**Hand-over note: steel strapping tool**

The customer bundles bar stock and crates castings in an open yard. They buy seals by the thousand and lose many. They want one hand tool that tensions steel strap round a load, joins the two ends without a separate seal and cuts off the supply. There is no air or power where they work.

What they need:

- **Strap:** mainly 19 mm wide, from several mills, 0.38 to 0.64 mm thick. Some orders use 16 mm. Their fitter will convert tools, but wants no loose conversion pieces to store.
- **Tension:** 4,000 N, with less than 300 N of hand force, on waxed or dry strap. Each stroke should take in at least 15 mm. The joint must hold that tension.
- **Joining and cutting:** less than 250 N of hand force.
- **Supply:** strap comes off a dispenser. Slack taken in, up to half a metre, must go back to it and not to scrap.
- **On and off:** the tool has to come off a closed loop. Releasing the strap should take less than 100 N, in gloves.
- **Size:** the part that stands on the load no more than 125 x 65 mm, because bundles are narrow. At rest the tool goes into a trolley pocket 400 long, 150 wide and 180 mm high.
- **Mass:** 4.5 kg at most. It is carried all day.
- **Duty:** 200 straps a day for five years, about 250,000 in all, in rain and grit. Worn working parts may be replaced by the fitter with ordinary hand tools.

We expect to sell 2,000 a year. To meet the price they accept, the tool must cost us no more than 160 euros to make.

The designer's answer:

**What the strap asks for**

A 4,000 N pull with 300 N at the hand needs a ratio of more than 13 before friction, and friction will take a good part of it. For joining, I allow 13 kN to shear notches through two layers of the thickest strap, a figure to be tested. I also allow 400 N from a hard pull on either handle.

The tool must leave a closed loop, so the strap has to enter from one side. A closed frame round the strap would be stiffer, but the joined loop would trap it. I therefore use a foot with one wall rising from it. A cover is bolted to the wall and hangs over the strap without touching the foot. The price is bending where foot meets wall.

**Pulling without scrap**

A slotted winding shaft is the simplest tensioner, but the half metre it winds up is scrap. A toothed feed wheel pushes the surplus back towards the dispenser, so I take that. It presses on the upper layer, while a toothed gripper in the foot holds the lower one.

The wheel is 30 mm across. The tension knob's centre is 281 mm from its shaft, so the ratio is 281/15 = 18.7, and 4,000 N needs 214 N before friction. A 25 mm wheel would lower the effort, but it would also lower the shaft by 2.5 mm. There are only about 3 mm of metal under the shaft's 24 mm bearing as it is.

Something must press the wheel down. A grip coefficient of 0.4 would call for 10 kN of spring at the wheel. Lifting that with a lever some 120 mm long takes 10,000 x 15.7/120 = 1,300 N, against the 100 N allowed. So I hang the wheel in a rocker whose pivot lies above and ahead of it. With strap in place the contact is about 39 mm below the pivot and 15.7 mm behind it. Strap pull then presses the wheel down with 39/15.7 = 2.5 times its own force, or 10 kN at 4,000 N, while the ratchet holds. During a stroke the hand's pull tends to lift the wheel, and (4,000 x 39 - 214 x 281)/15.7 leaves 6.1 kN. The teeth must then hold at a grip of about 0.65, which is to be tested. A light spring under the rocker's tail only has to start the bite. The lever lifts the wheel to nearly 6 mm of gap through 18 degrees, and a link swings the side guide out of the strap's way.

With no strap in, a set screw holds wheel and gripper 0.25 mm apart, so the points never meet.

The ratchet has 18 teeth. An 88 degree stroke takes four of them, 80 degrees, which is 21 mm of strap. Two retaining pawls stand half a tooth apart, so the strap slips back 10 degrees at most, not 20. Their tabs let a finger release them once the handle has the load.

The tension arm splays outward by 6.5 degrees. Straight, the two 42 mm knobs would pass 5 mm apart, too little for a glove; splayed, they have 33 mm.

**Notching and cutting in one swing**

Two upper dies straddle a lower one and shear stepped slits through both layers. Once the dies let go, the steps hook into each other. The middle crest is 0.25 mm lower than the outer two, so its notch is cut last and the force is spread.

A cam on the second handle drives the die holder down 4.65 mm in 130 degrees. Its centre is 2.75 mm off its axis, so 13 kN gives at most 36 N·m, or 123 N at the knob, 290 mm out. On plain bearings with a sliding cam face, friction of 0.12 would add 13,000 x 0.12 x (19 + 9) = 44 N·m and bring the knob to 275 N, over the limit. So cam and follower both run on full sets of 2 mm needle rollers. Lugs on the cam draw the holder back up, and two lifters hooked into it raise the joint off the lower die.

The cutter comes down with the dies. It must part the upper layer and spare the lower, so its edge has to stop about one strap thickness above the anvil. The cam therefore turns on an eccentric shaft with 0.3 mm of throw. The cutter's edge then stops 0.10 to 0.70 mm above the anvil, which covers all the strap in the brief.

For 16 mm strap the three guides are turned over. Their fingers and rib are offset, so the strap stays centred on the dies and there is nothing to store.

**Materials and making**

I estimate 490 MPa at the frame's root at 4,000 N. That rules out ordinary ductile iron. Frame, cover and rocker are cast in 42CrMo4, quenched and tempered. At 2,000 a year and 160 euros I choose sand castings, with draft, 1.5 mm of stock and milling where pieces fit or move; investment castings would need less milling but cost more as blanks. Frame and cover are zinc plated, rocker and arms powder coated.

The arms are forged in C45, with a round back and hollow flanks. The sealing head is 16MnCr5, because its bore is a roller race; the eccentric shaft, feed shaft and ratchet are case-hardened too. Dies, cutter, feed wheel and gripper are hardened tool steel O1. All three dies are one part, 6,000 a year from one set-up. Pawls, guides and lifters are flat profiles, cut and hardened. The knobs are moulded in bakelite.

I buy the standard screws, pins, rollers and two drawn cup needle bearings. The smaller bearing sees about 9 kN at 4,000 N: 6.2 from the wheel and 2.9 from the overhung ratchet. Its static rating is about 13 kN. The 6,150 N of a hard pull, worked out below, would bring about 14 kN, and more if the thicker wall sets the ratchet further out. A larger bearing must therefore take its place, and the load test must cover it too. Its size waits for the wall's, and the guide link's pin must move with it, as that pin's hole lies only 1 mm from the present seat.

**Putting it together**

Gripper, end guides, lower die and lifters go on the frame first. The die holder gets its dies, cutter and roller-packed follower, then joins the sealing handle and slides onto the eccentric shaft. The cover closes over them. The rocker is built with bearings, guide link, feed wheel and shaft, and set on its spring. Ratchet, pawls and tension handle are built on a dummy shaft, which the feed shaft pushes out. Side guide and settings come last. The stop screw is set after the notch depth, or the handle rests on the lugs.

**Check against the brief**

Three changes named in this text are still missing from the model that follows, and without them it isn't released: a thicker wall, a larger bearing in place of the feed shaft's smaller one and a higher way out under the dies.

- Strap width: met. The guides stand 19.3 mm apart, 16.3 mm turned over.
- Strap thickness: missed at 0.64 mm. The way out under the upper dies is little more than 3 mm, and that joint will be about as high. The lifters under the joint rise with the dies, so the cam must lift the dies further while the lifters stop where they do today. The highest joint sets by how much; that adds some joining effort.
- 4,000 N under 300 N: to be tested on dry strap. With the layers rubbing under the wheel, I estimate that an arm 20 mm shorter would need 280 N waxed and 310 N dry, over the limit. The arm as drawn needs 280 x 261/281 = 260 N waxed and 310 x 261/281 = 288 N dry, at the price of a hand path of 0.43 m. That is only 4% under the limit, on an estimate, so a trial arm must pull dry strap to 4,000 N before the forging dies are ordered.
- Take-in per stroke: met, 21 mm against 15.
- Joint holding 4,000 N: to be tested.
- Joining and cutting effort: 123 N before friction for the notches, and somewhat more once the dies lift higher. The cutter bites in the same swing and its force must be added to that sum; to be tested against 250 N.
- Surplus back to the dispenser: met by the layout. The wheel winds nothing up, and half a metre takes 500/21 = 24 strokes.
- Off a closed loop: the tool is open on one side, but this is missed with 0.64 mm strap, as above.
- Release: I estimate 30 to 60 N; to be tested in gloves, pawl tabs included.
- Foot: met, about 112 x 56 mm with guides and screw heads, against 125 x 65.
- Pocket: met, about 371 x 122 x 163 mm in 400 x 150 x 180.
- Mass: met as drawn, about 3.8 kg of the 4.5 allowed.
- 250,000 straps: not shown. Each one takes the wall's edge close to yield, so the thicker wall must be worked out for fatigue; wear is to be tested. Dies, cutter, gripper, guides and feed wheel come out with hand tools, but for the wheel the rocker must come off first, and for dies and cutter the rocker and cover.
- Rain and grit: open. Rollers and needle bearings have no seals and many parts are only blackened, so sealing, greasing and rust protection must be settled, then tried in wet grit.
- 160 euros: not costed; blanks, machining, bought parts and assembly must be priced before release. Sand castings, one die shape and bought rollers serve it.

The weakest spot is the wall's rear edge. Notching with 4,000 N held, I estimate 645 to 725 MPa there, against a yield of 700 to 750. That is no real reserve, and it depends on the heat treatment being right. Nothing but the user's hand limits the tension; at 5,500 N I expect that edge to yield at its skin. A 400 N pull on waxed strap reaches 4,000 x 400/260 = 6,150 N, so the wall must be thickened until that edge bears notching at such a tension with reserve, and 250,000 straps at 4,000 N without cracking, and it must be load-tested first. This costs mass, of which 0.7 kg is free, and perhaps foot width, of which 9 mm is.

design.py (build123d, millimetres) builds the pieces and their assembly, and ends with product, the parts list, where each made piece names the folder of its shop programs. Its other words: bodies: what moves as one, the first standing still; joins: how the copies of a body hold; joints: a tree, each at 0 in the pose drawn; stops: copies that meet at the end of a range; loops: pins that close a linkage; followers: pushed along until they touch; springs: their two ends; order: each copy with the way it comes from, and how far; show: about six seconds of the product at work; pushed: stays until it is moved on; yearly: how many are made in a year; spec: the ratings, loads, sizes and flows of such a product. Part 1 of 2:

FILE: design.py
"""Sealless combination tool for steel strap: it tensions, notches and cuts."""
import math

from build123d import *


LOW, HIGH = (Align.CENTER, Align.CENTER, Align.MIN), (Align.CENTER, Align.CENTER, Align.MAX)
CUT = Mode.SUBTRACT


def polar(radius, angle, about=(0, 0)):
    return about[0] + radius * math.cos(math.radians(angle)), about[1] + radius * math.sin(math.radians(angle))


def turned(u, v, angle, about=(0, 0)):
    """The point u along and v across a line that leaves about at that angle."""
    return polar(v, angle + 90, polar(u, angle, about))


def meet(a, angle_a, b, angle_b):
    """Where the lines through a and b cross."""
    return polar(turned(b[0] - a[0], b[1] - a[1], -angle_b)[1] / math.sin(math.radians(angle_a - angle_b)), angle_a, a)


# Side view (x, z): the sealing shaft stands over x = 0, the nose points to -x
SEAL_AT, PIVOT, FEED_AT, GUIDE_AT = (0, 78), (37.5, 53), (52, 28), (27.5, 28)
SEAL_REST, TENSION_REST, SPLAY = 4, 27, 6.5
SEAL_SWING, TENSION_SWING, LIFT = 130, 88, 18  # the strokes
DRAFT, FORGE_DRAFT, STOCK = 1, 5, 1.5

# Across the tool (y): the cover meets the frame's wall at y = 0
WALL, BACK, FOOT_EDGE, PARTING = 8, 20, -36, 4
COVER_FACE, SLIDEWAY = -33, 27
MID = -SLIDEWAY / 2  # the middle of the strap
GAP = 0.3
COVER_EAR, FRAME_EAR = -23, 13  # the ears that carry the rocker
NEAR_IN, FAR_IN, FAR_OUT = COVER_EAR - GAP, GAP, FRAME_EAR - GAP
NEAR_OUT = NEAR_IN - 10

# Frame and cover
NOSE, HEEL, FOOT_TOP = -40.5, 69, 9.5
DECK, ROOT_R, HAUNCH_R = 11.5, 2.5, 16  # the foot is thicker under the feed wheel, and rounded into the wall's face and end
FRONT, CROWN_R, RELIEF_R, EAR_R, COVER_FOOT = -35, 17, 12.5, 10, 17.5
FRONT_SLOPE, REAR_SLOPE = 45, -35
WAY_FRONT, WAY_REAR, WAY_FOOT = -25, 18, 15  # the die holder's slideway
DIE_SEAT, ANVIL, ANVIL_TOP = 8.5, (15, 21), 12.3
SEAT_R, DIE_SHOULDER, SCOOP, SCOOP_R = 5.3, 1.2, (31.5, 17), 12
JOURNAL_D, SUPPORT_D = 15, 11
RUN, TIGHT, CUP_TIGHT = 0.05, 0.03, 0.015  # running play; what a pressed dowel, and a drawn cup in its N6 seat, is larger than its hole
COVER_SCREWS, TOP_SCREW, MAIN_SCREW = [(-30, 25), (-30, 61)], (23.5, 67.5), (24.5, 34.5)
COVER_PINS, COVER_PIN_D, LOCK_SCREW_Y = [(-30, 49), (25, 22.5)], 6, -14.2
WALL_SEAT, TOP_SCREW_SEAT = 7, 3  # milled seats behind the wall, for the plate and the screws' heads
SPRING_AT, SPRING_SEAT, SPRING_POST, SPRING_TOP, SPRING_D, SPRING_WIRE = (11.5, 14), 8, 33, 67, 9.5, 1.8  # behind the wall

# Guides for 19 mm strap. All three turned over, they take 16, again centred on the dies
STRAP_W, NARROW_W = 19, 16
GUIDE_STEP = (STRAP_W - NARROW_W) / 2
GUIDE_T, FINGER_W, FINGER_OFFSET, GUIDE_SCREW_Z = 5, 4, GUIDE_STEP / 2, 5
GUIDE_Y = MID + STRAP_W / 2 + FINGER_W / 2 - FINGER_OFFSET
FRONT_GUIDE_W, GUIDE_SINK, GUIDE_THREAD = 13.5, 8.4, 6
REAR_GUIDE_X, REAR_GUIDE_W, REAR_SCREWS = 65.5, 27, (-5.5, 5.5)
SIDE_GUIDE_T, RIB_CENTRE, RIB_R, GUIDE_PIN_DROP, SHOULDER_D = 8, (-11, -5.5), 17, 9.5, 6
LINK_T, LINK_W, LINK_PIN, LINK_PIN_D, LINK_EYE = 2, 6.6, polar(10.5, 203, FEED_AT), 3, 3.1
GUIDE_PIN = polar(GUIDE_PIN_DROP, -90, GUIDE_AT)
LINK_L = math.dist(GUIDE_PIN, LINK_PIN)
LINK_ANGLE = math.degrees(math.atan2(LINK_PIN[1] - GUIDE_PIN[1], LINK_PIN[0] - GUIDE_PIN[0]))

# Cam and follower run on full sets of loose needle rollers, DIN 5402-3, between hardened and ground races
ROLLER_D, ROLLER_PLAY, CAM_ROLLERS, FOLLOWER_ROLLERS, CAM_ROLLER_L, FOLLOWER_ROLLER_L = 2, 0.02, 31, 28, 15.8, 19.8
CAM_BORE, FOLLOWER_BORE = 22, 20
CAM_SHAFT_D, FOLLOWER_SHAFT_D = [bore - 2 * ROLLER_D - ROLLER_PLAY for bore in (CAM_BORE, FOLLOWER_BORE)]

# The eccentric sets the notches' depth; at its deepest the cutter still clears the anvil. A dot on the hexagon's end marks the throw
THROW, SHAFT_HEX, DOT_X, DOT_D = 0.3, 12, -4, 2
CAM_AXIS = polar(THROW, 180, SEAL_AT)
CAM_R, CAM_W, CAM_CENTRE = 19, 16, polar(2.75, 131)
LUG_AT, LUG_R, LUG_SPAN = polar(16, 191), 2.5, 26
RING_D, RING_BORE, RING_W = 25, 18.2, 5.4
PLATE_T, PLATE_ARM, PLATE_ANGLE, PLATE_SWING = 2, 14.5, 222, 30
PLATE_SCREW = polar(PLATE_ARM, PLATE_ANGLE, SEAL_AT)

# Dies, cutter, their holder and its follower
DIE_X, DIE_L, DIE_T, DIE_PITCH = -4, 36, 5, 11.5
DIE_WIDE, DIE_NARROW, DIE_PLAY, VALLEY_R, VALLEY, CREST_DROP = 7.6, 4.2, 0.15, 8, 1.5, 0.25
DIE_HOLES = [(k - 1.25) * DIE_PITCH for k in range(3)]
DIE_ROWS = [MID + s * ((DIE_WIDE + DIE_NARROW) / 2 + DIE_PLAY) for s in (-1, 1)]
DIE_GRIP, DIE_DOWEL_D, CHANNEL_W, CHANNEL_DEPTH = 2.6, 3, DIE_ROWS[1] - DIE_ROWS[0] + DIE_WIDE + RUN, 1.2
DIE_FENCE = MID + DIE_WIDE / 2 + RUN  # the shoulder in the foot that keeps the lower die in line
HOLDER_FOOT, HOLDER_FLOOR, HOLDER_TOP, FORK_W = 22, 30, 82.5, 20
FOLLOWER_D, FOLLOWER_W, FOLLOWER_SEAT = 30, 19.6, 16
FOLLOWER_X, FOLLOWER_SHAFT_L = DIE_X - DIE_HOLES[1], SLIDEWAY - 0.6
CAM_REST = turned(*CAM_CENTRE, SEAL_REST, CAM_AXIS)
FOLLOWER_AT = FOLLOWER_X, CAM_REST[1] - math.sqrt((CAM_R + FOLLOWER_D / 2 + RUN) ** 2 - (CAM_REST[0] - FOLLOWER_X) ** 2)
HOOK_Z = turned(*LUG_AT, SEAL_REST, CAM_AXIS)[1] + LUG_R
CUTTER_T, CUTTER_W, CUTTER_H, CUTTER_TOP, CUTTER_PIN_Z, CUTTER_BEVEL = 3, 23, 9.65, 27, 24.3, 30
CUTTER_SEAT, CUTTER_PIN_D, CUTTER_EYE = WAY_REAR - CUTTER_T - 0.25, 2, 2.4
CUTTER_HOLE = Pos(0, CUTTER_H - CUTTER_TOP + CUTTER_PIN_Z, CUTTER_T)
LIFTERS = [DIE_X + 1 + s * DIE_PITCH for s in (-1, 1)]  # under the outer crests
LIFTER_T, LIFTER_EYE, LIFTER_SEAT_D, LIFTER_BACK, LIFTER_TOE, LIFTER_SLOT = 4, 34, 5.8, 3, -9, 14.5
LIFTER_GROOVE = LIFTER_BACK + 0.2

# Handles: each arm's x runs from its joint to its knob
ARM_W, ARM_TOP, ARM_FOOT, SEAL_SOCKET, TENSION_SOCKET = 15, 9.5, -12.5, 54, 30
SEAL_COLLAR, TENSION_COLLAR, COLLAR_L, COLLAR_D, SPIGOT_D, SPIGOT_L = 191, 211, 6, 17.5, 11.8, 33
SEAL_PINS, ARM_PIN_D = [(7, -5), (40, -5)], 5
TENSION_PINS, TENSION_PIN_D = [(6, -3.5), (20.5, -3.5)], 6
SEAL_TANG, TENSION_TANG, TANG_W, TANG_TOP = 46, 26.5, 7, 5.5
KNOB_D, KNOB_CENTRE, KNOB_NECK, KNOB_BORE = 42, 29.5, 16.5, 12.7
SEAL_JOINT, TENSION_JOINT = (62.5, 20), (36, -15)
CAM_END, HEAD_TOP, HEAD_FOOT = CAM_CENTRE[0] + CAM_R, CAM_CENTRE[1] + CAM_R, 5.5
BOSS_R, PANEL_DEPTH = 8.4, 2.2
STOP_U, STOP_TIP, STOP_L = 23.5, -6, 30

# Rocker (the support handle): it carries the feed wheel, and strap tension draws it down
BRIDGE, BRIDGE_ANGLE, TAIL_FOOT, TAIL_IN = 11, 55, 12, 10.3
HORN_ANGLE, HORN_IN, HORN_OUT = 60 - LIFT, 2, 9.5  # the horn that meets the wall at full lift
LEVER_W = 15
KEEPER_ANGLE, KEEPER_SEAT, KEEPER_Y = 58, 14.3, -27.5
KEEPER_FLAT, KEEPER_FLAT_W = 3.9, 5  # the flat in the support shaft
GAP_ANGLE, GAP_OFFSET, GAP_SEAT, GAP_CLEAR, GAP_L = 30, -11.2, 26, 20, 45  # the screw that sets the wheel's gap
GAP_Y, NUT_SEAT_D = (FAR_IN + FAR_OUT) / 2, 13
SMALL_BORE, LARGE_BORE = 16, 24  # seats of needle bearings HN1210 and HK1812

# Feed wheel and gripper: both are cut crosswise into points that bite the strap
WHEEL_D, WHEEL_W, WHEEL_MODULE, WHEEL_FLANK, WHEEL_GAP = 30, 14.5, 0.4, 28, 0.25
WHEEL_TEETH, WHEEL_ROWS, POINT, POINT_L = 71, 11, 0.03, 0.2
ROW_PITCH = WHEEL_W / WHEEL_ROWS
ROW_DEPTH = (ROW_PITCH - POINT_L) / 2
GRIPPER_D, GRIPPER_T, GRIPPER_EDGE, GRIPPER_PITCH, GRIPPER_GROOVES = 16, 8, 1.2, 1.2, 12
GRIPPER_TOOTH = (GRIPPER_PITCH - POINT) / 2
GRIPPER_SEAT = FEED_AT[1] - WHEEL_D / 2 - WHEEL_GAP - GRIPPER_T
GRIPPER_SCREW_Z, GRIPPER_FLAT, GRIPPER_FLAT_W = 8.2, 6.8, 5  # a set screw behind the rear guide bears on a flat; the gripper is punched out through the sole
FEED_D, FEED_COLLAR_D, FEED_END_D, FEED_HEX, HEX_PLAY, FEED_CENTRE = 18, 13.6, 12, 15, 0.15, 2.2
HEX_LEAD, RACE_LEAD = 1.6, 0.4

# End washers of the feed shaft
WASHER_D, WASHER_T, WASHER_EDGE, WASHER_PIN, CROSS_PIN_D = 21, 5.5, 1.6, 2.3, 3
SHIM_D, SHIM_T = 24, 0.5

# Ratchet: the pawls lie in a frame whose x points at their springs' seat
RATCHET_D, RATCHET_ROOT, RATCHET_W, RATCHET_TEETH, GULLET_R = 37, 14.2, 12, 18, 1.3
TOOTH = 360 / RATCHET_TEETH
PAWL_ARM, PAWL_ANGLE, PAWL_TIP, PAWL_PIN_D = 25.5, -55, -17, 6
PAWL_PIN = polar(PAWL_ARM, PAWL_ANGLE)
PAWL_BACK, PAWL_POCKET, PAWL_SEAT, PAWL_SPRING_V, PAWL_SPRING_D, PAWL_WIRE = 22, 18, 29, -16, 4, 0.5
OVERRUN = 3.5  # a stroke takes four teeth and runs on at both ends, so that the pawls drop in under load: so far at rest, BACKLASH in front
BACKLASH = TENSION_SWING - 4 * TOOTH - OVERRUN
RETAINER_TIP, TAB_W, TAB_END = PAWL_TIP + OVERRUN, 4, -41
PAWL_RIDES, SHORT_RIDES, LONG_RIDES, PAWL_LIFT = -7.6, -3.4, -9.3, 14
BRACKET_T, BRACKET_W, BRACKET_WEB, BRACKET_EAR = 3, 21, (-34, -11.5), 6
BRACKET_ANGLE, BRACKET_Y = TENSION_REST + 150, BACK + GAP + BRACKET_T
RETAINER_W, RETAINER_R, RETAINER_SHIFT, SPACER_D, SPACER_W = 5.9, 7.5, 3, 18, 4.3  # the retaining pawls swing on the support shaft, between spacers
RETAINER_PIN, BRACKET_SEAT = turned(PIVOT[0] - FEED_AT[0], PIVOT[1] - FEED_AT[1], -BRACKET_ANGLE), PAWL_SEAT + RETAINER_SHIFT
FORK_OUT, FORK_IN = 20.4, 12.4
RATCHET_Y = BRACKET_Y + BRACKET_W / 2
FEED_ANGLE = TENSION_REST + RETAINER_TIP + BACKLASH + 2 * TOOTH
NEAR_WASHER, FAR_WASHER = NEAR_OUT - SHIM_T - 0.1, RATCHET_Y + FORK_OUT / 2 + 0.2
WHEEL_HEX, RATCHET_HEX = (MID - WHEEL_W / 2, MID + WHEEL_W / 2 + 0.1), (RATCHET_Y - RATCHET_W / 2, RATCHET_Y + RATCHET_W / 2)

PITCH = {4: 0.7, 5: 0.8, 6: 1, 8: 1.25}
TAP_DRILL = {4: 3.3, 5: 4.2, 6: 5, 8: 6.8}
CLEARANCE, COUNTERBORE = {4: 4.5, 6: 6.6, 8: 9}, {4: 7.5, 6: 11, 8: 14}


def outline(*corners):
    """A face through corners (x, y) or (x, y, radius)."""
    with BuildSketch() as shape:
        Polygon(*[c[:2] for c in corners], align=None)
        for x, y, radius in [c for c in corners if len(c) == 3]:
            fillet(shape.vertices().sort_by_distance((x, y, 0))[0], radius)
    return shape.sketch


def side(at, y, angle=0):
    """The place of a piece whose xy is the side view and whose z points at the viewer."""
    return Pos(at[0], y, at[1]) * Rot(90, 0, 0) * Rot(0, 0, angle)


def behind(at, y):
    return side(at, y) * Rot(180, 0, 0)


def radial(at, y, angle):
    """A place whose z lies in the side view, at that angle."""
    return side(at, y, angle) * Rot(0, 90, 0)


def below(x, y, z):
    return Pos(x, y, z) * Rot(180, 0, 0)


def across(shape, y0, y1, taper=0, mode=Mode.ADD):
    """Extrudes a side view from y0 to y1."""
    face = (side((0, 0), y0) * shape).face()
    return extrude(face if y1 < y0 else -face, abs(y1 - y0), taper=taper, mode=mode)


def drill(places, *steps):
    """Holes down from each place, in steps of (diameter, depth)."""
    with Locations(*places):
        for d, depth in steps:
            Cylinder(d / 2, depth, align=HIGH, mode=CUT)


def thread(d, depth):
    return (d, depth), (TAP_DRILL[d], depth + 2.5 * PITCH[d])


# Frame and cover

CROWN_FRONT, CROWN_REAR = polar(CROWN_R, FRONT_SLOPE + 90, SEAL_AT), polar(CROWN_R, REAR_SLOPE + 90, SEAL_AT)
RELIEF_LOW, RELIEF_HIGH = polar(RELIEF_R, 210, PIVOT), polar(RELIEF_R, 150, PIVOT)
RELIEF = meet(RELIEF_LOW, 120, RELIEF_HIGH, 60)
ROOF = [(*meet(RELIEF_HIGH, 60, CROWN_REAR, REAR_SLOPE), 1.5), (*meet(CROWN_FRONT, FRONT_SLOPE, CROWN_REAR, REAR_SLOPE), CROWN_R),
        (*meet(CROWN_FRONT, FRONT_SLOPE, (FRONT, 0), 90), 6)]
WALL_REAR = 34.5
GAP_AXIS = turned(0, GAP_OFFSET, GAP_ANGLE, PIVOT)


def cheek_room():
    """Where the rocker's far cheek swings between wall and ear."""
    return outline((HEEL + 5, DECK + 0.2), (HEEL + 5, 85), meet(RELIEF_HIGH, 60, (0, 85), 0), (*RELIEF, RELIEF_R),
                   meet(RELIEF_LOW, 120, (WALL_REAR, 0), 90), (WALL_REAR, DECK + 0.2, HAUNCH_R))


def die_seat(above=0):
    with BuildSketch() as seat:
        with Locations((DIE_X - 2.25, DIE_SEAT + above + SEAT_R)):
            SlotCenterToCenter(DIE_L - 4.5, 2 * SEAT_R)
    return seat.sketch


def over_anvil():
    return outline((ANVIL[0] - 8, ANVIL_TOP, 7.5), (ANVIL[1] + 9, ANVIL_TOP, 7.5), (ANVIL[1] + 9, 40), (ANVIL[0] - 8, 40))


def frame_casting():
    sole, heel, top = -STOCK - 0.5, HEEL + STOCK + 0.5, FOOT_TOP + 0.3
    rear = (NOSE, sole), (heel, sole), (heel, top, 1), (REAR_GUIDE_X + 0.5, DECK, 3)
    lane = outline(*rear, (ANVIL[1] + 0.5, DECK, 1), (ANVIL[1] + 0.5, ANVIL_TOP + STOCK, 1), (ANVIL[0] - 0.5, ANVIL_TOP + STOCK, 1),
                   (ANVIL[0] - 0.5, 8), (9, 8), (8, DIE_SEAT + STOCK), (-24, DIE_SEAT + STOCK), (-29, 15.4, 3), (-33.5, 15.4, 6), (NOSE, 11.4, 2))
    wall = outline((FRONT, sole), (54, sole), (54, DECK + 1, 1), (WALL_REAR + 1, DECK + 1, HAUNCH_R), meet(polar(1, 30, RELIEF_LOW), 120, (WALL_REAR + 1, 0), 90), (RELIEF[0] + 1, RELIEF[1], RELIEF_R),
                   (ROOF[0][0] + 0.7, ROOF[0][1] - 0.5, 1.5), *ROOF[1:])
    ramp = polar(TAIL_FOOT - STOCK, 90 + LIFT, PIVOT)
    rib = outline((1, sole), (56, sole), (56, DECK + 1.5, 1), (41, 19, 12), (39, 42, 6), (48, 46, 6), (48, 63.5, EAR_R), (*meet(ramp, LIFT, (0, 63.5), 0), 4),
                  (*polar(-13.5, LIFT, ramp), 1), (21, SPRING_POST, 1.5), (5, SPRING_POST, 1.5), (5, top + 1, 3), (1, top - 1))
    with BuildPart() as back:
        across(wall, PARTING, WALL, DRAFT)
        fillet([e for e in back.faces().sort_by(Axis.Y)[-1].edges() if e.center().Z > 20 and e.center().X < 24], 2.5)
    with BuildPart() as frame:
        across(lane, PARTING, FOOT_EDGE - 1, DRAFT)
        across(outline(*rear, (WALL_REAR, DECK), (ANVIL[1], top), (NOSE, top, 2)), PARTING, BACK + 1, DRAFT)
        plan = outline((NOSE + 0.7, -31.8, 3.5), (-25, FOOT_EDGE, 4), (40, FOOT_EDGE, 6), (heel + 2, -19.3), (heel + 2, BACK), (-25, BACK, 6), (NOSE - 1, 7.5), (NOSE - 1, -15))
        extrude(plan, 30, both=True, mode=Mode.INTERSECT)
        # lead-in for the strap
        extrude(Plane.YZ * outline((FOOT_EDGE - 2, 6), (FOOT_EDGE + 12, 16.5), (FOOT_EDGE - 2, 16.5)), 80, both=True, mode=CUT)
        # slug pocket beside the die, and the scoop for the side guide
        across(outline((-21.5, 4.5, 2.5), (11.5, 4.5, 2.5), (11.5, 20), (-21.5, 20)), -23.5, FOOT_EDGE - 1, -2 * DRAFT, CUT)
        with BuildSketch(Plane.YZ.offset(SCOOP[0])):
            add(outline((FOOT_EDGE - 1, SCOOP[1]), (FOOT_EDGE - 1, SCOOP[1] - SCOOP_R - 0.5), (-19.5, SCOOP[1] - SCOOP_R, 3), (-19.5, SCOOP[1])))
        revolve(axis=Axis((SCOOP[0], 0, SCOOP[1]), (0, 1, 0)), mode=CUT)
        across(wall, PARTING, -STOCK, DRAFT)
        add(back.part)
        toe = -STOCK - ROOT_R - 0.1
        extrude(Plane.YZ.offset(ANVIL[1]) * outline((PARTING, top), (toe, top), (toe, DECK), (-STOCK, DECK, ROOT_R), (-STOCK, DECK + ROOT_R + 0.1), (PARTING, DECK + ROOT_R + 0.3)), 26)
        across(rib, PARTING, BACK + STOCK, DRAFT)
        # the wall's back
        extrude(Plane.YZ.offset(FRONT + 4) * outline((WALL - 1, top - 1), (WALL + 3.5, top - 1), (WALL + 3.5, top - 0.2), (WALL, top, 3), (WALL - 0.2, top + 3.5), (WALL - 1, top + 3.5)), 40)
    return frame.part


def lifter_slots():
    with BuildSketch() as slots:
        with Locations(*[(x, (LIFTER_TOE + LIFTER_BACK) / 2) for x in LIFTERS]):
            SlotOverall(LIFTER_BACK - LIFTER_TOE + 2.4, LIFTER_T + 1.4, rotation=90)
    return slots.sketch


def lifter_grooves():
    # in the wall's face
    low, high = LIFTER_SLOT - 1, LIFTER_EYE + 7
    with BuildSketch() as grooves:
        with Locations(*[(x, (low + high) / 2) for x in LIFTERS]):
            SlotOverall(high - low, 10.5, rotation=90)
    return grooves.sketch


def plate_seat():
    return outline((-50, 54), (14, 54, 7.5), (14, 110), (-50, 110))

def make_frame():
    with BuildPart() as frame:
        add(frame_casting())
        split(bisect_by=Plane.XY)
        split(bisect_by=Plane.YZ.offset(HEEL), keep=Keep.BOTTOM)
        split(bisect_by=Plane.XZ.offset(-BACK))
        across(outline((-45, WAY_FOOT), (45, WAY_FOOT), (45, 100), (-45, 100)), 0, FOOT_EDGE, mode=CUT)
        across(plate_seat(), WALL_SEAT, BACK, mode=CUT)
        across(cheek_room(), FRAME_EAR, -2 * STOCK - ROOT_R, mode=CUT)
        across(die_seat(DIE_SHOULDER), -STOCK, FOOT_EDGE, mode=CUT)
        across(die_seat(), DIE_FENCE, FOOT_EDGE, mode=CUT)
        across(over_anvil(), -STOCK, FOOT_EDGE, mode=CUT)
        extrude(lifter_slots(), LIFTER_SLOT, mode=CUT)
        for groove in lifter_grooves().faces():
            across(groove, LIFTER_GROOVE, -STOCK, mode=CUT)
        with Locations((NOSE, GUIDE_Y, 0)):
            Box(2 * GUIDE_T, FRONT_GUIDE_W + GAP, 40, mode=CUT)
        with Locations((HEEL, GUIDE_Y, 0)):
            Box(2 * (HEEL - REAR_GUIDE_X), REAR_GUIDE_W + GAP, 40, mode=CUT)
        drill([side(SEAL_AT, 0)], (JOURNAL_D, WALL))
        drill([side(PIVOT, FRAME_EAR)], (SUPPORT_D, BACK))
        drill([side(p, 0) for p in [*COVER_SCREWS, TOP_SCREW]], (CLEARANCE[6], WALL))
        drill([side(p, 0) for p in COVER_PINS], (COVER_PIN_D, BACK))
        drill([side(PLATE_SCREW, 0)], (6, WALL))
        drill([behind(MAIN_SCREW, BACK)], (COUNTERBORE[8], BACK - WALL_SEAT), (CLEARANCE[8], BACK))
        drill([behind(COVER_SCREWS[0], WALL)], (COUNTERBORE[6], WALL - WALL_SEAT))
        drill([behind(TOP_SCREW, WALL)], (COUNTERBORE[6], WALL - TOP_SCREW_SEAT))
        drill([Pos(*SPRING_AT, SPRING_POST + 1)], (SPRING_D + 0.5, SPRING_POST + 1 - SPRING_SEAT))
        drill([Pos(FEED_AT[0], MID, GRIPPER_SEAT + GRIPPER_T)], (GRIPPER_D, GRIPPER_T))
        drill([below(DIE_X + x, MID, 0) for x in DIE_HOLES[::2]], (COUNTERBORE[4], DIE_SEAT - DIE_GRIP), (CLEARANCE[4], DIE_SEAT))
        drill([below(DIE_X + DIE_HOLES[1], MID, 0)], (DIE_DOWEL_D - TIGHT, DIE_SEAT))
        drill([radial((NOSE + GUIDE_T, GUIDE_SCREW_Z), GUIDE_Y, 180)], *thread(4, GUIDE_THREAD))
        drill([radial((REAR_GUIDE_X, GUIDE_SCREW_Z), GUIDE_Y + y, 0) for y in REAR_SCREWS], *thread(4, GUIDE_THREAD))
        drill([radial((REAR_GUIDE_X, GRIPPER_SCREW_Z), MID, 0)], (4, GRIPPER_D / 2))
        drill([below(GUIDE_AT[0], LOCK_SCREW_Y, 0), below(FEED_AT[0], MID, 0)], (CLEARANCE[4], DECK + 1))
    return frame.part


def slideway(stock=0):
    """The die holder's room. Its front wall stops the handle's stroke; the stop screw rests on its rear wall, which leans away from the cam."""
    stroke = SEAL_REST + SEAL_SWING
    back, pad = turned(0, HEAD_TOP - stock, stroke, CAM_AXIS), turned(0, STOP_TIP + stock, SEAL_REST, CAM_AXIS)
    front, rear = (WAY_FRONT + stock, 5), (WAY_REAR - stock, 5)
    return outline(front, rear, (rear[0], 63), (*meet((rear[0], 63), 82, pad, SEAL_REST), 2), (*polar(32 - stock, SEAL_REST, pad), 5.5), (31 - stock, 105), (-35, 105),
                   polar(28, stroke, back), meet(front, 90, back, stroke))


def rocker_room():
    return outline((21.5, 8), (60, 8), (60, 85), meet(RELIEF_HIGH, 60, (0, 85), 0), (*RELIEF, RELIEF_R),
                   meet(RELIEF_LOW, 120, (32, 0), 90), (32, 33.8), (21.5, 33.8, 6))


def link_room():
    return outline((22, 8), (45, 8), (45, 38), (30, 23, 5), (22, 23, 3.5))


def slideway_core():
    with BuildPart() as core:
        across(slideway(STOCK + 0.6), STOCK - SLIDEWAY, STOCK, -DRAFT)
    return core.part


def cover_casting():
    ear = [(*polar(EAR_R / math.cos(math.radians(35)), a, PIVOT), EAR_R - 0.1) for a in (-15, 55)]
    body = outline((FRONT, COVER_FOOT), (33, COVER_FOOT, 1.5), (*meet(ear[0], 40, (33, 0), 90), 3), *ear, (*meet(RELIEF_HIGH, 60, ear[1], 0), 1), *ROOF)
    label = outline((-29, 10), (40, 10), (40, 64.3), (16.7, 80.4, 5), (10.6, 62.3, 14.5), (-8.7, 62.3, 14.5), (-16.8, 76, 5), (-29, 63.8, 2))
    with BuildSketch() as marks:  # the arrow and signs round the shaft are plain sunk marks
        with Locations(SEAL_AT):
            Circle(9.7)
        SlotArc(Edge.make_circle(12.3, Plane(SEAL_AT), 115, 245), 1.6)
        with Locations(polar(12.3, 90, SEAL_AT)):
            RectangleRounded(4.5, 3.2, 1.2)
        with Locations(polar(12.3, 270, SEAL_AT)):
            SlotOverall(4.5, 1.6)
    with BuildPart() as cover:
        across(body, 0, STOCK, -DRAFT)
        across(body, 0, COVER_FACE, DRAFT)
        rim = cover.faces().sort_by(Axis.Y)[0].edges()
        fillet([e for e in rim if e.center().Z > 30 and e.center().X < 25], 2.5)
        add(slideway_core(), mode=CUT)
        for face in [label, *marks.faces()]:
            across(face, COVER_FACE, COVER_FACE + 0.8, 35, CUT)
    return cover.part


def make_side_cover():
    with BuildPart() as cover:
        add(cover_casting())
        split(bisect_by=Plane.XZ)
        across(slideway(), 0, -SLIDEWAY, mode=CUT)
        across(rocker_room(), COVER_EAR, COVER_FACE, mode=CUT)
        across(link_room(), COVER_EAR + LINK_T + 0.1, COVER_FACE, mode=CUT)
        drill([side(SEAL_AT, COVER_FACE)], (JOURNAL_D, -COVER_FACE))
        drill([behind(PIVOT, 0)], (SUPPORT_D, -COVER_EAR))
        drill([behind(p, 0) for p in COVER_SCREWS], *thread(6, 9))
        drill([behind(TOP_SCREW, 0)], *thread(6, 13))
        drill([behind(MAIN_SCREW, 0)], *thread(8, 11))
        drill([behind(p, 0) for p in COVER_PINS], (COVER_PIN_D, 9))
        drill([side(GUIDE_AT, COVER_EAR)], *thread(5, 9.5))
        drill([below(GUIDE_AT[0], LOCK_SCREW_Y, COVER_FOOT)], (4, GUIDE_AT[1] - COVER_FOOT))
    return cover.part


# Guides

def end_guide(width, height, shoulder, screws):
    left, right = FINGER_OFFSET - FINGER_W / 2, FINGER_OFFSET + FINGER_W / 2
    with BuildPart() as guide:
        extrude(outline((-width / 2, 0.2, 1), (width / 2, 0.2, 1), (width / 2, shoulder, 1), (right, shoulder, 0.5), (right, height, 0.8), (left, height, 0.8),
                        (left, shoulder, 0.5), (-width / 2, shoulder, 1)), GUIDE_T)
        with Locations(*[place for y in screws for place in (Pos(y, GUIDE_SCREW_Z, GUIDE_T), below(y, GUIDE_SCREW_Z, 0))]):
            CounterSinkHole(CLEARANCE[4] / 2, GUIDE_SINK / 2, counter_sink_angle=90)
    return guide.part


def make_front_guide():
    return end_guide(FRONT_GUIDE_W, 21, 10.5, [0])


def make_rear_guide():
    return end_guide(REAR_GUIDE_W, 16.5, 10, REAR_SCREWS)


def side_guide_outline():
    return outline((4.6, 4.6, 4.5), (-4.6, 4.6, 4.5), (-4.3, -14, 3), (0, -20.6, 0.5), (3.4, -17, 8), (5.2, -13, 1), (4.6, -10.5, 6))


def make_side_guide():
    # its flat back guides the wide strap; turned over, its rib guides the narrow one
    with BuildPart() as guide:
        extrude(side_guide_outline(), SIDE_GUIDE_T + GUIDE_STEP)
        with Locations((*RIB_CENTRE, SIDE_GUIDE_T)):
            Cylinder(RIB_R, GUIDE_STEP, align=LOW, mode=CUT)
        drill([Pos(0, 0, SIDE_GUIDE_T)], (SHOULDER_D, SIDE_GUIDE_T))
        drill([Pos(0, -GUIDE_PIN_DROP, SIDE_GUIDE_T)], (LINK_EYE, SIDE_GUIDE_T))
    return guide.part


SHOULDER_L, SCREW_HEAD_D, SCREW_HEAD_T, SCREW_SLOT = SIDE_GUIDE_T + 0.5, 9, 2.2, 1
SCREW_L, SCREW_THREAD, SCREW_CORE, SCREW_RELIEF = 10.5, 7.2, 3.8, 1.5  # M5 with a point for the lock screw


def make_shoulder_screw():
    core, shoulder, head, top = SCREW_CORE / 2, (SHOULDER_D - RUN) / 2, SCREW_HEAD_D / 2, SHOULDER_L + SCREW_HEAD_T
    with BuildPart() as screw:
        with BuildSketch(Plane.XZ):
            Polygon((0, -SCREW_L), (core, -SCREW_L), (core, -SCREW_THREAD), (2.5, 0.6 - SCREW_THREAD), (2.5, -SCREW_RELIEF), (core, -SCREW_RELIEF), (core, 0),
                    (shoulder, 0), (shoulder, SHOULDER_L), (head, SHOULDER_L), (head, top - 0.5), (head - 0.5, top), (0, top), align=None)
        revolve(axis=Axis.Z)
        with Locations((0, 0, top)):
            Box(SCREW_HEAD_D, SCREW_SLOT, 2 * SCREW_SLOT, mode=CUT)
    return screw.part


def make_guide_arm():
    # links the rocker to the side guide, which opens as the wheel lifts
    with BuildPart() as arm:
        with BuildSketch():
            with Locations((LINK_L / 2, 0)):
                SlotCenterToCenter(LINK_L, LINK_W)
        extrude(amount=LINK_T)
        drill([Pos(x, 0, LINK_T) for x in (0, LINK_L)], (LINK_PIN_D - TIGHT, LINK_T))
    return arm.part


# Sealing

CENTRE_HOLE, CAM_SHAFT_L, HEX_L = 3.2, SLIDEWAY - 0.2, PLATE_T + 0.2


def make_eccentric_shaft():
    with BuildPart() as shaft:
        with Locations((0, 0, -WALL_SEAT)):
            Cylinder((JOURNAL_D - RUN) / 2, WALL_SEAT - COVER_FACE, align=LOW)
            chamfer(shaft.edges().filter_by(GeomType.CIRCLE), 0.4)
        with Locations((-THROW, 0, -MID)):
            Cylinder(CAM_SHAFT_D / 2, CAM_SHAFT_L)
        chamfer(shaft.edges().filter_by(GeomType.CIRCLE).group_by(SortBy.RADIUS)[-1].sort_by(Axis.Z)[-1], 0.4)
        with BuildSketch(Plane.XY.offset(-WALL_SEAT)):
            RegularPolygon(SHAFT_HEX / 2, 6, major_radius=False)
        extrude(amount=-HEX_L)
        drill([below(DOT_X, 0, -WALL_SEAT - HEX_L)], (DOT_D, 0.5))
        with Locations((0, 0, -COVER_FACE)):
            Cone(0, CENTRE_HOLE / 2, CENTRE_HOLE / 2 * math.sqrt(3), align=HIGH, mode=CUT)
    return shaft.part


def sleeve(outside, inside, length, edge=0.3):
    with BuildPart() as part:
        Cylinder(outside / 2, length, align=LOW)
        if inside:
            Cylinder(inside / 2, length, align=LOW, mode=CUT)
        if edge:
            chamfer(part.edges().filter_by(GeomType.CIRCLE), edge)
    return part.part


def make_ring():
    return sleeve(RING_D, RING_BORE, RING_W)


def make_adjustment_plate():
    # keyed on the eccentric shaft and clamped behind the wall
    with BuildPart() as plate:
        with BuildSketch():
            arc = Edge.make_circle(PLATE_ARM, start_angle=PLATE_ANGLE - PLATE_SWING, end_angle=PLATE_ANGLE + PLATE_SWING)
            Circle(10.5)
            SlotArc(arc, 11.5)
            fillet([v for v in vertices() if abs(math.hypot(v.X, v.Y) - 10.5) < 0.01], 3)
            SlotArc(arc, 6.2, mode=CUT)
            RegularPolygon(SHAFT_HEX / 2 + 0.1, 6, major_radius=False, mode=CUT)
        extrude(amount=PLATE_T)
    return plate.part


def sealing_outline():
    u, v = SEAL_JOINT
    with BuildSketch() as head:
        add(outline(CAM_CENTRE, (CAM_END, CAM_CENTRE[1]), (CAM_END, HEAD_FOOT, 1), (u + 13, HEAD_FOOT, 3), (u + 17, v + ARM_FOOT, 6), (u + SEAL_TANG, v + ARM_FOOT, 2),
                    (u + SEAL_TANG, v + TANG_TOP, 2), (u, v + TANG_TOP), (u, v + ARM_TOP), (45, v + ARM_TOP, 40), (19.5, HEAD_TOP, 12), (CAM_CENTRE[0], HEAD_TOP)))
        with Locations(CAM_CENTRE):
            Circle(CAM_R)
    return head.sketch


def neck_section():
    """The arm's round back, carried on into the head."""
    top, half = SEAL_JOINT[1] + ARM_TOP, ARM_W / 2
    return Plane.YZ * outline((0, -half), (top, -half, half - 0.1), (top, half, half - 0.1), (0, half))


def panel():
    return outline((28, 11.5, 1.6), (58, 11.5, 2), (58, 21.8, 2), (28, 19, 1.6))


NUT_SEAT, SOCKET_D = Pos(STOP_U, HEAD_FOOT, 0) * Rot(90, 0, 0), 16


def make_sealing_head():
    u, v = SEAL_JOINT
    with BuildPart() as head:
        with Locations((CAM_END, 0, 0)):
            Box(50, 80, CAM_W, align=(Align.MAX, Align.CENTER, Align.CENTER))
        extrude(Pos(CAM_END, 0, 0) * neck_section(), u - CAM_END)
        with Locations(Pos(STOP_U, 0, 0) * Rot(90, 0, 0)):
            Cylinder(BOSS_R, 80)
        with Locations((u + SEAL_TANG / 2, v, 0)):
            Box(SEAL_TANG, 40, TANG_W - 0.1)
        extrude(sealing_outline(), CAM_W, both=True, mode=Mode.INTERSECT)
        with Locations(LUG_AT):  # lugs that draw the die holder back up
            Cylinder(LUG_R, LUG_SPAN)
        recess = extrude(-(Pos(0, 0, ARM_W / 2) * panel()).face(), PANEL_DEPTH, taper=15, mode=CUT)
        mirror(recess, Plane.XY, mode=CUT)
        Hole(CAM_BORE / 2)
        with Locations(*[(u + x, v + y) for x, y in SEAL_PINS]):
            Hole(ARM_PIN_D / 2)
        with Locations(Pos(STOP_U, 0, 0) * Rot(90, 0, 0)):
            Hole(3)
        with Locations(NUT_SEAT):  # room for a socket on the lock nut
            Cylinder(SOCKET_D / 2, 30, align=LOW, mode=CUT)
    return head.part


def holder_outline():
    front, rear, foot = WAY_FRONT + RUN, WAY_REAR - RUN, HOLDER_FOOT - CHANNEL_DEPTH
    with BuildSketch() as room:  # the lugs swing here, under the hooks
        with Locations(CAM_AXIS):
            Circle(19.5)
        split(bisect_by=Plane.XZ.offset(-HOOK_Z))
        fillet(room.vertices().sort_by(Axis.X)[0], 3.1)
    with BuildSketch() as holder:
        add(outline((front, foot), (rear, foot), (rear, 62, 1), (-10, 62), (-13.5, 66), (-13.5, HOLDER_TOP, 2), (-20.5, HOLDER_TOP, 2), (front, 78, 2)))
        add(room.sketch, mode=CUT)
    return holder.sketch


def make_die_holder():
    with BuildPart() as holder:
        across(holder_outline(), -RUN, RUN - SLIDEWAY)
        with Locations((0, MID, HOLDER_FLOOR)):
            Box(80, FORK_W, 80, align=LOW, mode=CUT)
        with Locations((0, MID, HOLDER_FOOT)):  # the channel keeps the upper dies in line
            Box(80, CHANNEL_W, CHANNEL_DEPTH, align=HIGH, mode=CUT)
        with Locations((WAY_REAR, MID, CUTTER_TOP)):
            Box(2 * (WAY_REAR - CUTTER_SEAT), SLIDEWAY, 20, align=HIGH, mode=CUT)
        drill([behind(FOLLOWER_AT, 0)], (FOLLOWER_SEAT, SLIDEWAY))
        drill([behind((x, LIFTER_EYE), 0) for x in LIFTERS], (LIFTER_SEAT_D, 4))
        drill([Pos(DIE_X - x, y, HOLDER_FLOOR) for x in DIE_HOLES[::2] for y in DIE_ROWS], (COUNTERBORE[4], HOLDER_FLOOR - HOLDER_FOOT - DIE_GRIP), (CLEARANCE[4], 10))
        drill([Pos(FOLLOWER_X, y, HOLDER_FLOOR) for y in DIE_ROWS], (DIE_DOWEL_D - TIGHT, 10))
        drill([radial((WAY_REAR, CUTTER_PIN_Z), MID, 0)], (CUTTER_PIN_D, 11))
    return holder.part


def make_cam_follower():
    return sleeve(FOLLOWER_D, FOLLOWER_BORE, FOLLOWER_W, 0.3)


def make_follower_shaft():
    return sleeve(FOLLOWER_SHAFT_D, 0, FOLLOWER_SHAFT_L, 0.5)


def die_outline():
    """Wide and narrow in turn; the steps between them cut the shoulders that lock the joint."""
    wide, narrow, half = DIE_WIDE / 2, DIE_NARROW / 2, DIE_PITCH / 4 - DIE_PLAY
    edge = [(-DIE_L / 2, wide, 0.8)]
    for x in DIE_HOLES:
        edge += [(x - half, narrow, 0.8), (x - half, wide, 0.8)] * (x > DIE_HOLES[0]) + [(x + half, wide, 0.8), (x + half, narrow, 0.8)]
    edge.append((DIE_L / 2, narrow, 0.8))
    return outline(*[(x, -y, r) for x, y, r in edge], *edge[::-1])


VALLEYS = [(k - 1.5) * DIE_PITCH for k in range(4)]


def make_die():
    with BuildPart() as die:
        extrude(die_outline(), DIE_T)
        with Locations(*[(x, 0, DIE_T - VALLEY + VALLEY_R) for x in VALLEYS]):
            Cylinder(VALLEY_R, 2 * DIE_WIDE, rotation=(90, 0, 0), mode=CUT)
        with Locations((0, 0, DIE_T)):  # the middle notch is cut after the outer ones, which spreads the force
            Box(DIE_PITCH, 2 * DIE_WIDE, 2 * CREST_DROP, mode=CUT)
        drill([below(x, 0, 0) for x in DIE_HOLES[::2]], (4, DIE_T))
        drill([below(DIE_HOLES[1], 0, 0)], (DIE_DOWEL_D, DIE_T))
    return die.part


def make_cutter():
    # bevelled on both sides, so that the cut gives no side thrust. Its back bears on the holder; the pin only lifts it, and the cover keeps it on
    bevel = CUTTER_T / 2 / math.tan(math.radians(CUTTER_BEVEL))
    with BuildPart() as cutter:
        with BuildSketch(Plane.YZ):
            Polygon((0, CUTTER_T / 2), (bevel, 0), (CUTTER_H, 0), (CUTTER_H, CUTTER_T), (bevel, CUTTER_T), align=None)
        extrude(amount=CUTTER_W / 2, both=True)
        drill([CUTTER_HOLE], (CUTTER_EYE, CUTTER_T))
    return cutter.part


def make_strap_lifter():
    # its toe lies under the strap and lifts the joint off the die
    toe, top, under = DIE_SEAT + DIE_T + 0.4, LIFTER_EYE + LIFTER_T / 2, LIFTER_EYE - LIFTER_T / 2
    with BuildPart() as lifter:
        extrude(outline((LIFTER_TOE, toe - 3.3, 0.5), (LIFTER_BACK, toe - 3.3, 1), (LIFTER_BACK, top, 1), (-3, top, 0.5), (-3, under, 0.5), (0.1, under, 0.3), (0.1, toe, 0.8),
                        (LIFTER_TOE, toe, 1.5)), LIFTER_T)
    return lifter.part


# Handles

def arm_section(x, top, half):
    """Half the arm at x: a round back on a flat side."""
    with BuildSketch(Plane.YZ) as section:
        with BuildLine():
            back = CenterArc((top - half, 0), half, 0, 90)
            FilletPolyline(back @ 1, (ARM_FOOT + 0.7, half), (ARM_FOOT, 0), radius=2)
            Line((ARM_FOOT, 0), back @ 0)
        make_face()
    return Pos(x, 0, 0) * section.sketch

def arm_flute(x, under, foot, web, bead):
    """What is hollowed out under the back at x, leaving a web and a bead."""
    return Pos(x, 0, 0) * (Plane.YZ * outline((-16, -1), (foot - 0.1, -1), (foot + 0.4, bead, 1.6), (foot + 0.85 * bead, bead, 1.2), (foot + 1.25 * bead, web, 1.2),
                                              (under, web, 1.2), (under + 2.5, 10), (-16, 10)))


def arm_forging(socket, collar):
    half = ARM_W / 2
    with BuildPart() as flute:
        loft([arm_flute(20, -0.7, -12.3, 2.5, 4.4), arm_flute(100, -0.7, -10.4, 2.5, 4.2), arm_flute(collar + 3, -0.5, -6.2, 2.1, 3.2)], ruled=True)
        split(bisect_by=Plane((socket + 1, 0, 0), z_dir=(1, 0, math.tan(math.radians(2 * FORGE_DRAFT)))))
    with BuildPart() as arm:
        loft([arm_section(-4, ARM_TOP, half), arm_section(122, ARM_TOP, half), arm_section(collar + 2, 5.6, 5.2)], ruled=True)
        add(flute.part, mode=CUT)
        split(bisect_by=Plane((-2.5, 0, 0), z_dir=(1, 0, -math.tan(math.radians(FORGE_DRAFT)))))
        mirror(about=Plane.XY)
        with BuildSketch():
            end, tip, spigot = collar + COLLAR_L, collar + COLLAR_L + SPIGOT_L, SPIGOT_D / 2 + 1.1
            add(outline((collar - 1, 0), (tip, 0), (tip - 1, spigot, 2.5), (end + 0.3, spigot), (end - 0.2, COLLAR_D / 2, 1.2), (collar + 0.5, COLLAR_D / 2, 1.5)))
        revolve(axis=Axis.X)
    return arm.part


def tang_slot(tang):
    with BuildSketch() as slot:
        SlotCenterToCenter(2 * tang, TANG_W)
    return slot.sketch


KNOB = Pos(COLLAR_L, 0, 0) * Rot(0, 90, 0)  # from where the arm's collar starts


def handle_arm(socket, tang, pins, pin_d, collar):
    with BuildPart() as arm:
        add(arm_forging(socket, collar))
        split(bisect_by=Plane.YZ)
        extrude(Plane.XZ.offset(-TANG_TOP - 0.1) * tang_slot(tang), 20, mode=CUT)
        with Locations(*pins):
            Hole(pin_d / 2)
        with BuildSketch(Plane(Pos(collar, 0, 0) * KNOB)):  # the spigot is milled to fit the knob
            Circle(COLLAR_D)
            Circle(SPIGOT_D / 2, mode=CUT)
        extrude(amount=SPIGOT_L, mode=CUT)
    return arm.part


def make_sealing_arm():
    return handle_arm(SEAL_SOCKET, SEAL_TANG, SEAL_PINS, ARM_PIN_D, SEAL_COLLAR)


def make_tension_arm():
    return handle_arm(TENSION_SOCKET, TENSION_TANG, TENSION_PINS, TENSION_PIN_D, TENSION_COLLAR)


def make_knob():
    # its bore is glued on the arm's spigot
    r, neck, mouth, deep = KNOB_D / 2, KNOB_NECK / 2, KNOB_BORE / 2, SPIGOT_L + 2
    flank = math.degrees(math.asin(r / math.hypot(KNOB_CENTRE, neck)) - math.atan2(neck, KNOB_CENTRE))
    with BuildPart() as knob:
        with BuildSketch(Plane.XZ):
            with BuildLine():
                ball = CenterArc((0, KNOB_CENTRE), r, -flank, 90 + flank)
                Polyline(ball @ 1, (0, deep), (mouth - 0.32, deep), (mouth, 0.3), (neck, 0), ball @ 0)
            make_face()
        revolve(axis=Axis.Z)
    return knob.part


def tension_outline():
    # the fork round the ratchet wheel
    u, v = TENSION_JOINT
    shaft = math.degrees(math.atan2(PIVOT[1] - FEED_AT[1], PIVOT[0] - FEED_AT[0])) - TENSION_REST  # the spacers on the support shaft stop the swing at both ends
    forward, rest = [[turned(r, s * SPACER_D / 2, a) for r in (14, math.dist(PIVOT, FEED_AT) + 1.8)] for s, a in ((-1, shaft - TENSION_SWING), (1, shaft))]
    end, foot, top = u + TENSION_TANG, v + ARM_FOOT + 0.5, v + TANG_TOP
    with BuildSketch() as head:
        add(outline((0, 0), polar(19, 235), (10, foot - 3, 10), (u - 4, foot, 10), (end, foot, 2), (end, top, 2), (u + 1.5, top, 3.1),
                    (*meet(forward[0], shaft - TENSION_SWING, (u + 1.5, 0), 90), 0.6), forward[0]))
        add(outline((0, 0), rest[0], (*rest[1], 1.5), (*polar(31.3, 122), 4), (*polar(25.5, 158), 15), polar(19, 200)))
        Circle(19)
        corners = [turned(math.sqrt(19 ** 2 - SPACER_D ** 2 / 4), s * SPACER_D / 2, a) for s, a in ((-1, shaft - TENSION_SWING), (1, shaft))]
        fillet([head.vertices().sort_by_distance((*p, 0))[0] for p in corners], 3.1)
    return head.sketch


SPLAYED = Pos(*TENSION_JOINT) * Rot(0, SPLAY, 0)
FORK_CUTTER_R, FORK_FLAT_V = 62.5, -5


def fork_slot():
    with BuildSketch() as slot:
        with Locations((PAWL_SEAT - FORK_CUTTER_R, FORK_FLAT_V - 20)):
            SlotCenterToCenter(40, 2 * FORK_CUTTER_R, rotation=90)
    return slot.sketch


def tension_forging():
    """The outline holds at the cheeks' inner faces."""
    with BuildPart() as forging:
        with BuildSketch():
            add(tension_outline())
            offset(amount=FORK_IN / 2 * math.tan(math.radians(FORGE_DRAFT)))
        extrude(amount=FORK_OUT / 2 + 1, taper=FORGE_DRAFT)
        mirror(about=Plane.XY)
    return forging.part


def make_tension_head():
    with BuildPart() as head:
        add(tension_forging())
        Box(200, 200, FORK_OUT, mode=Mode.INTERSECT)
        extrude(fork_slot(), FORK_IN / 2, both=True, mode=CUT)
        with BuildSketch(Plane(SPLAYED * Rot(0, 90, 0))):
            Rectangle(50, 50)
            with Locations((0, TANG_TOP - 12)):
                Rectangle(TANG_W - 0.1, 24, mode=CUT)
        extrude(amount=TENSION_TANG + 5, mode=CUT)
        drill([Pos(0, 0, FORK_OUT / 2)], (FEED_D, FORK_OUT / 2), (FEED_END_D, FORK_OUT))
        with Locations(PAWL_PIN):
            Hole((PAWL_PIN_D - TIGHT) / 2)
        with Locations(*[SPLAYED * Pos(p) for p in TENSION_PINS]):
            Hole(TENSION_PIN_D / 2)
    return head.part


# Rocker and feed

def under_bridge(clear):
    """All that lies on the wheel's side of the rocker's bridge."""
    return outline(*[turned(u, v, BRIDGE_ANGLE, PIVOT) for u, v in ((clear, -55), (clear, 35), (-45, 35), (-45, -55))])


CHEEK_FRONT = [(42.5, 69.6, 7), (PIVOT[0] - EAR_R, 58.5, EAR_R), (PIVOT[0] - EAR_R, 48.2, EAR_R)]


def near_cheek():
    return outline((38, 15.7, 2), (68.5, 15.7, 2), (68.5, 51.5, 4), *CHEEK_FRONT, (33.5, 42.5, 5), (34, 26, 12))


def far_cheek():
    facet = [turned(GAP_SEAT + STOCK, v, GAP_ANGLE, GAP_AXIS) for v in (-7, 7)]
    return outline((35.5, DECK + 1, HAUNCH_R), (68.5, DECK + 1, 12), (68.5, 46, 5), (*facet[0], 1), (*facet[1], 1), *CHEEK_FRONT, (35.5, 37, 5))


def tail():
    # the spring presses on it
    foot, x, half = PIVOT[1] + TAIL_FOOT, SPRING_AT[0], SPRING_D / 2 + 0.6
    return outline((3, foot, 1), (x - half, foot), (x - half, SPRING_TOP), (x + half, SPRING_TOP), (x + half, foot), (37, foot), (42, 56), (53, 60),
                   (40, 69, 3), (24, 79, 10), (3, 72, 3))


def horn():
    return outline(*[(*turned(u, v, HORN_ANGLE, PIVOT), 1.5) for u, v in ((5, RELIEF_R + STOCK), (0, 7), (20, 4), (15, RELIEF_R + STOCK))])


def horn_room():
    return outline(*[turned(u, RELIEF_R + v, HORN_ANGLE, PIVOT) for u, v in ((0, 0), (22, 0), (22, 20), (0, 20))])


def ear_room():
    """Milled behind the far cheek, where it swings past the frame's ear."""
    foot, bridge = (22, PIVOT[1] + TAIL_FOOT), polar(BRIDGE + 0.5, BRIDGE_ANGLE, PIVOT)
    return outline((22, 5), (80, 5), meet(bridge, BRIDGE_ANGLE - 90, (80, 0), 90), (*meet(bridge, BRIDGE_ANGLE - 90, foot, 0), 7.5), foot)


def rocker_casting():
    lever = outline((44, 64), (67, 42), (78.5, 51, 8), (153.5, 33, 6), (159.5, 23.3, 3.2), (165.3, 24.5, 3.2), (165.3, 39, 16), (70.5, 74, 4), (41, 70.3, 3.2))
    with BuildPart() as handle:
        across(lever, MID, MID - LEVER_W / 2, DRAFT)
        fillet(handle.faces().sort_by(Axis.Y)[0].edges(), 2.8)
        mirror(about=Plane.XZ.offset(-MID))
    with BuildPart() as rocker:
        across(near_cheek(), MID, NEAR_OUT, DRAFT)
        fillet(rocker.faces().sort_by(Axis.Y)[0].edges(), 1)
        across(far_cheek(), MID, FAR_OUT + STOCK, 1.5 * DRAFT)
        add(handle.part)
        across(under_bridge(BRIDGE - STOCK), NEAR_IN + STOCK, FAR_IN - STOCK, mode=CUT)
        across(tail(), TAIL_IN, BACK - 1, DRAFT)
        across(horn(), HORN_IN, FAR_OUT, DRAFT)
        with Locations(side(FEED_AT, NEAR_OUT)):
            Cone(SHIM_D / 2 - 0.7, SHIM_D / 2 - 1, STOCK, align=LOW)
    return rocker.part


KEEPER = radial(polar(KEEPER_SEAT, KEEPER_ANGLE, PIVOT), KEEPER_Y, KEEPER_ANGLE)
GAP_NUT = radial(polar(GAP_SEAT, GAP_ANGLE, GAP_AXIS), GAP_Y, GAP_ANGLE)


def make_support_handle():
    with BuildPart() as rocker:
        add(rocker_casting())
        split(bisect_by=Plane.XZ.offset(-NEAR_OUT), keep=Keep.BOTTOM)
        across(under_bridge(BRIDGE), NEAR_IN, FAR_IN, mode=CUT)
        across(ear_room(), FAR_OUT, BACK, mode=CUT)
        across(horn_room(), HORN_OUT, 0, mode=CUT)
        drill([behind(FEED_AT, FAR_OUT)], (LARGE_BORE - CUP_TIGHT, FAR_OUT), (SMALL_BORE - CUP_TIGHT, FAR_OUT - NEAR_OUT))
        drill([behind(PIVOT, FAR_OUT)], (SUPPORT_D, FAR_OUT - NEAR_OUT))
        drill([side(LINK_PIN, NEAR_OUT)], (LINK_EYE, NEAR_IN - NEAR_OUT))
        drill([KEEPER * Pos(0, 0, 5)], (COUNTERBORE[4], 5), (4, 5 + KEEPER_SEAT - 4))
        drill([GAP_NUT * Pos(0, 0, 4)], (NUT_SEAT_D, 4), (CLEARANCE[6], 4 + GAP_CLEAR), (6, GAP_L))
    return rocker.part


SUPPORT_END = BRACKET_Y + BRACKET_W + BRACKET_T + 1


def make_support_shaft():
    """Its z is the distance from the wall, toward the cover."""
    with BuildPart() as shaft:
        with Locations((0, 0, -SUPPORT_END)):
            Cylinder((SUPPORT_D - RUN) / 2, SUPPORT_END - NEAR_OUT, align=LOW)
        chamfer(shaft.edges().filter_by(GeomType.CIRCLE), 0.6)
        with Locations((KEEPER_FLAT, 0, -KEEPER_Y)):
            Box(SUPPORT_D, SUPPORT_D, KEEPER_FLAT_W, align=(Align.MIN, Align.CENTER, Align.CENTER), mode=CUT)
    return shaft.part


def make_spacer():
    return sleeve(SPACER_D, SUPPORT_D + RUN, SPACER_W)


FEED_STEPS = [(FEED_END_D, NEAR_WASHER - WASHER_T), (FEED_COLLAR_D, NEAR_IN + GAP), (FEED_D, WHEEL_HEX[0]), (FEED_D - RUN, FRAME_EAR + 1), (FEED_END_D - RUN, RATCHET_HEX[1])]
FEED_END, CROSS_PINS = FAR_WASHER + WASHER_T, (NEAR_WASHER - WASHER_PIN, FAR_WASHER + WASHER_PIN)


def shoulder(shaft, y):
    return shaft.edges().filter_by(GeomType.CIRCLE).filter_by_position(Axis.Z, -y - 0.01, -y + 0.01).sort_by(SortBy.RADIUS)[-1]
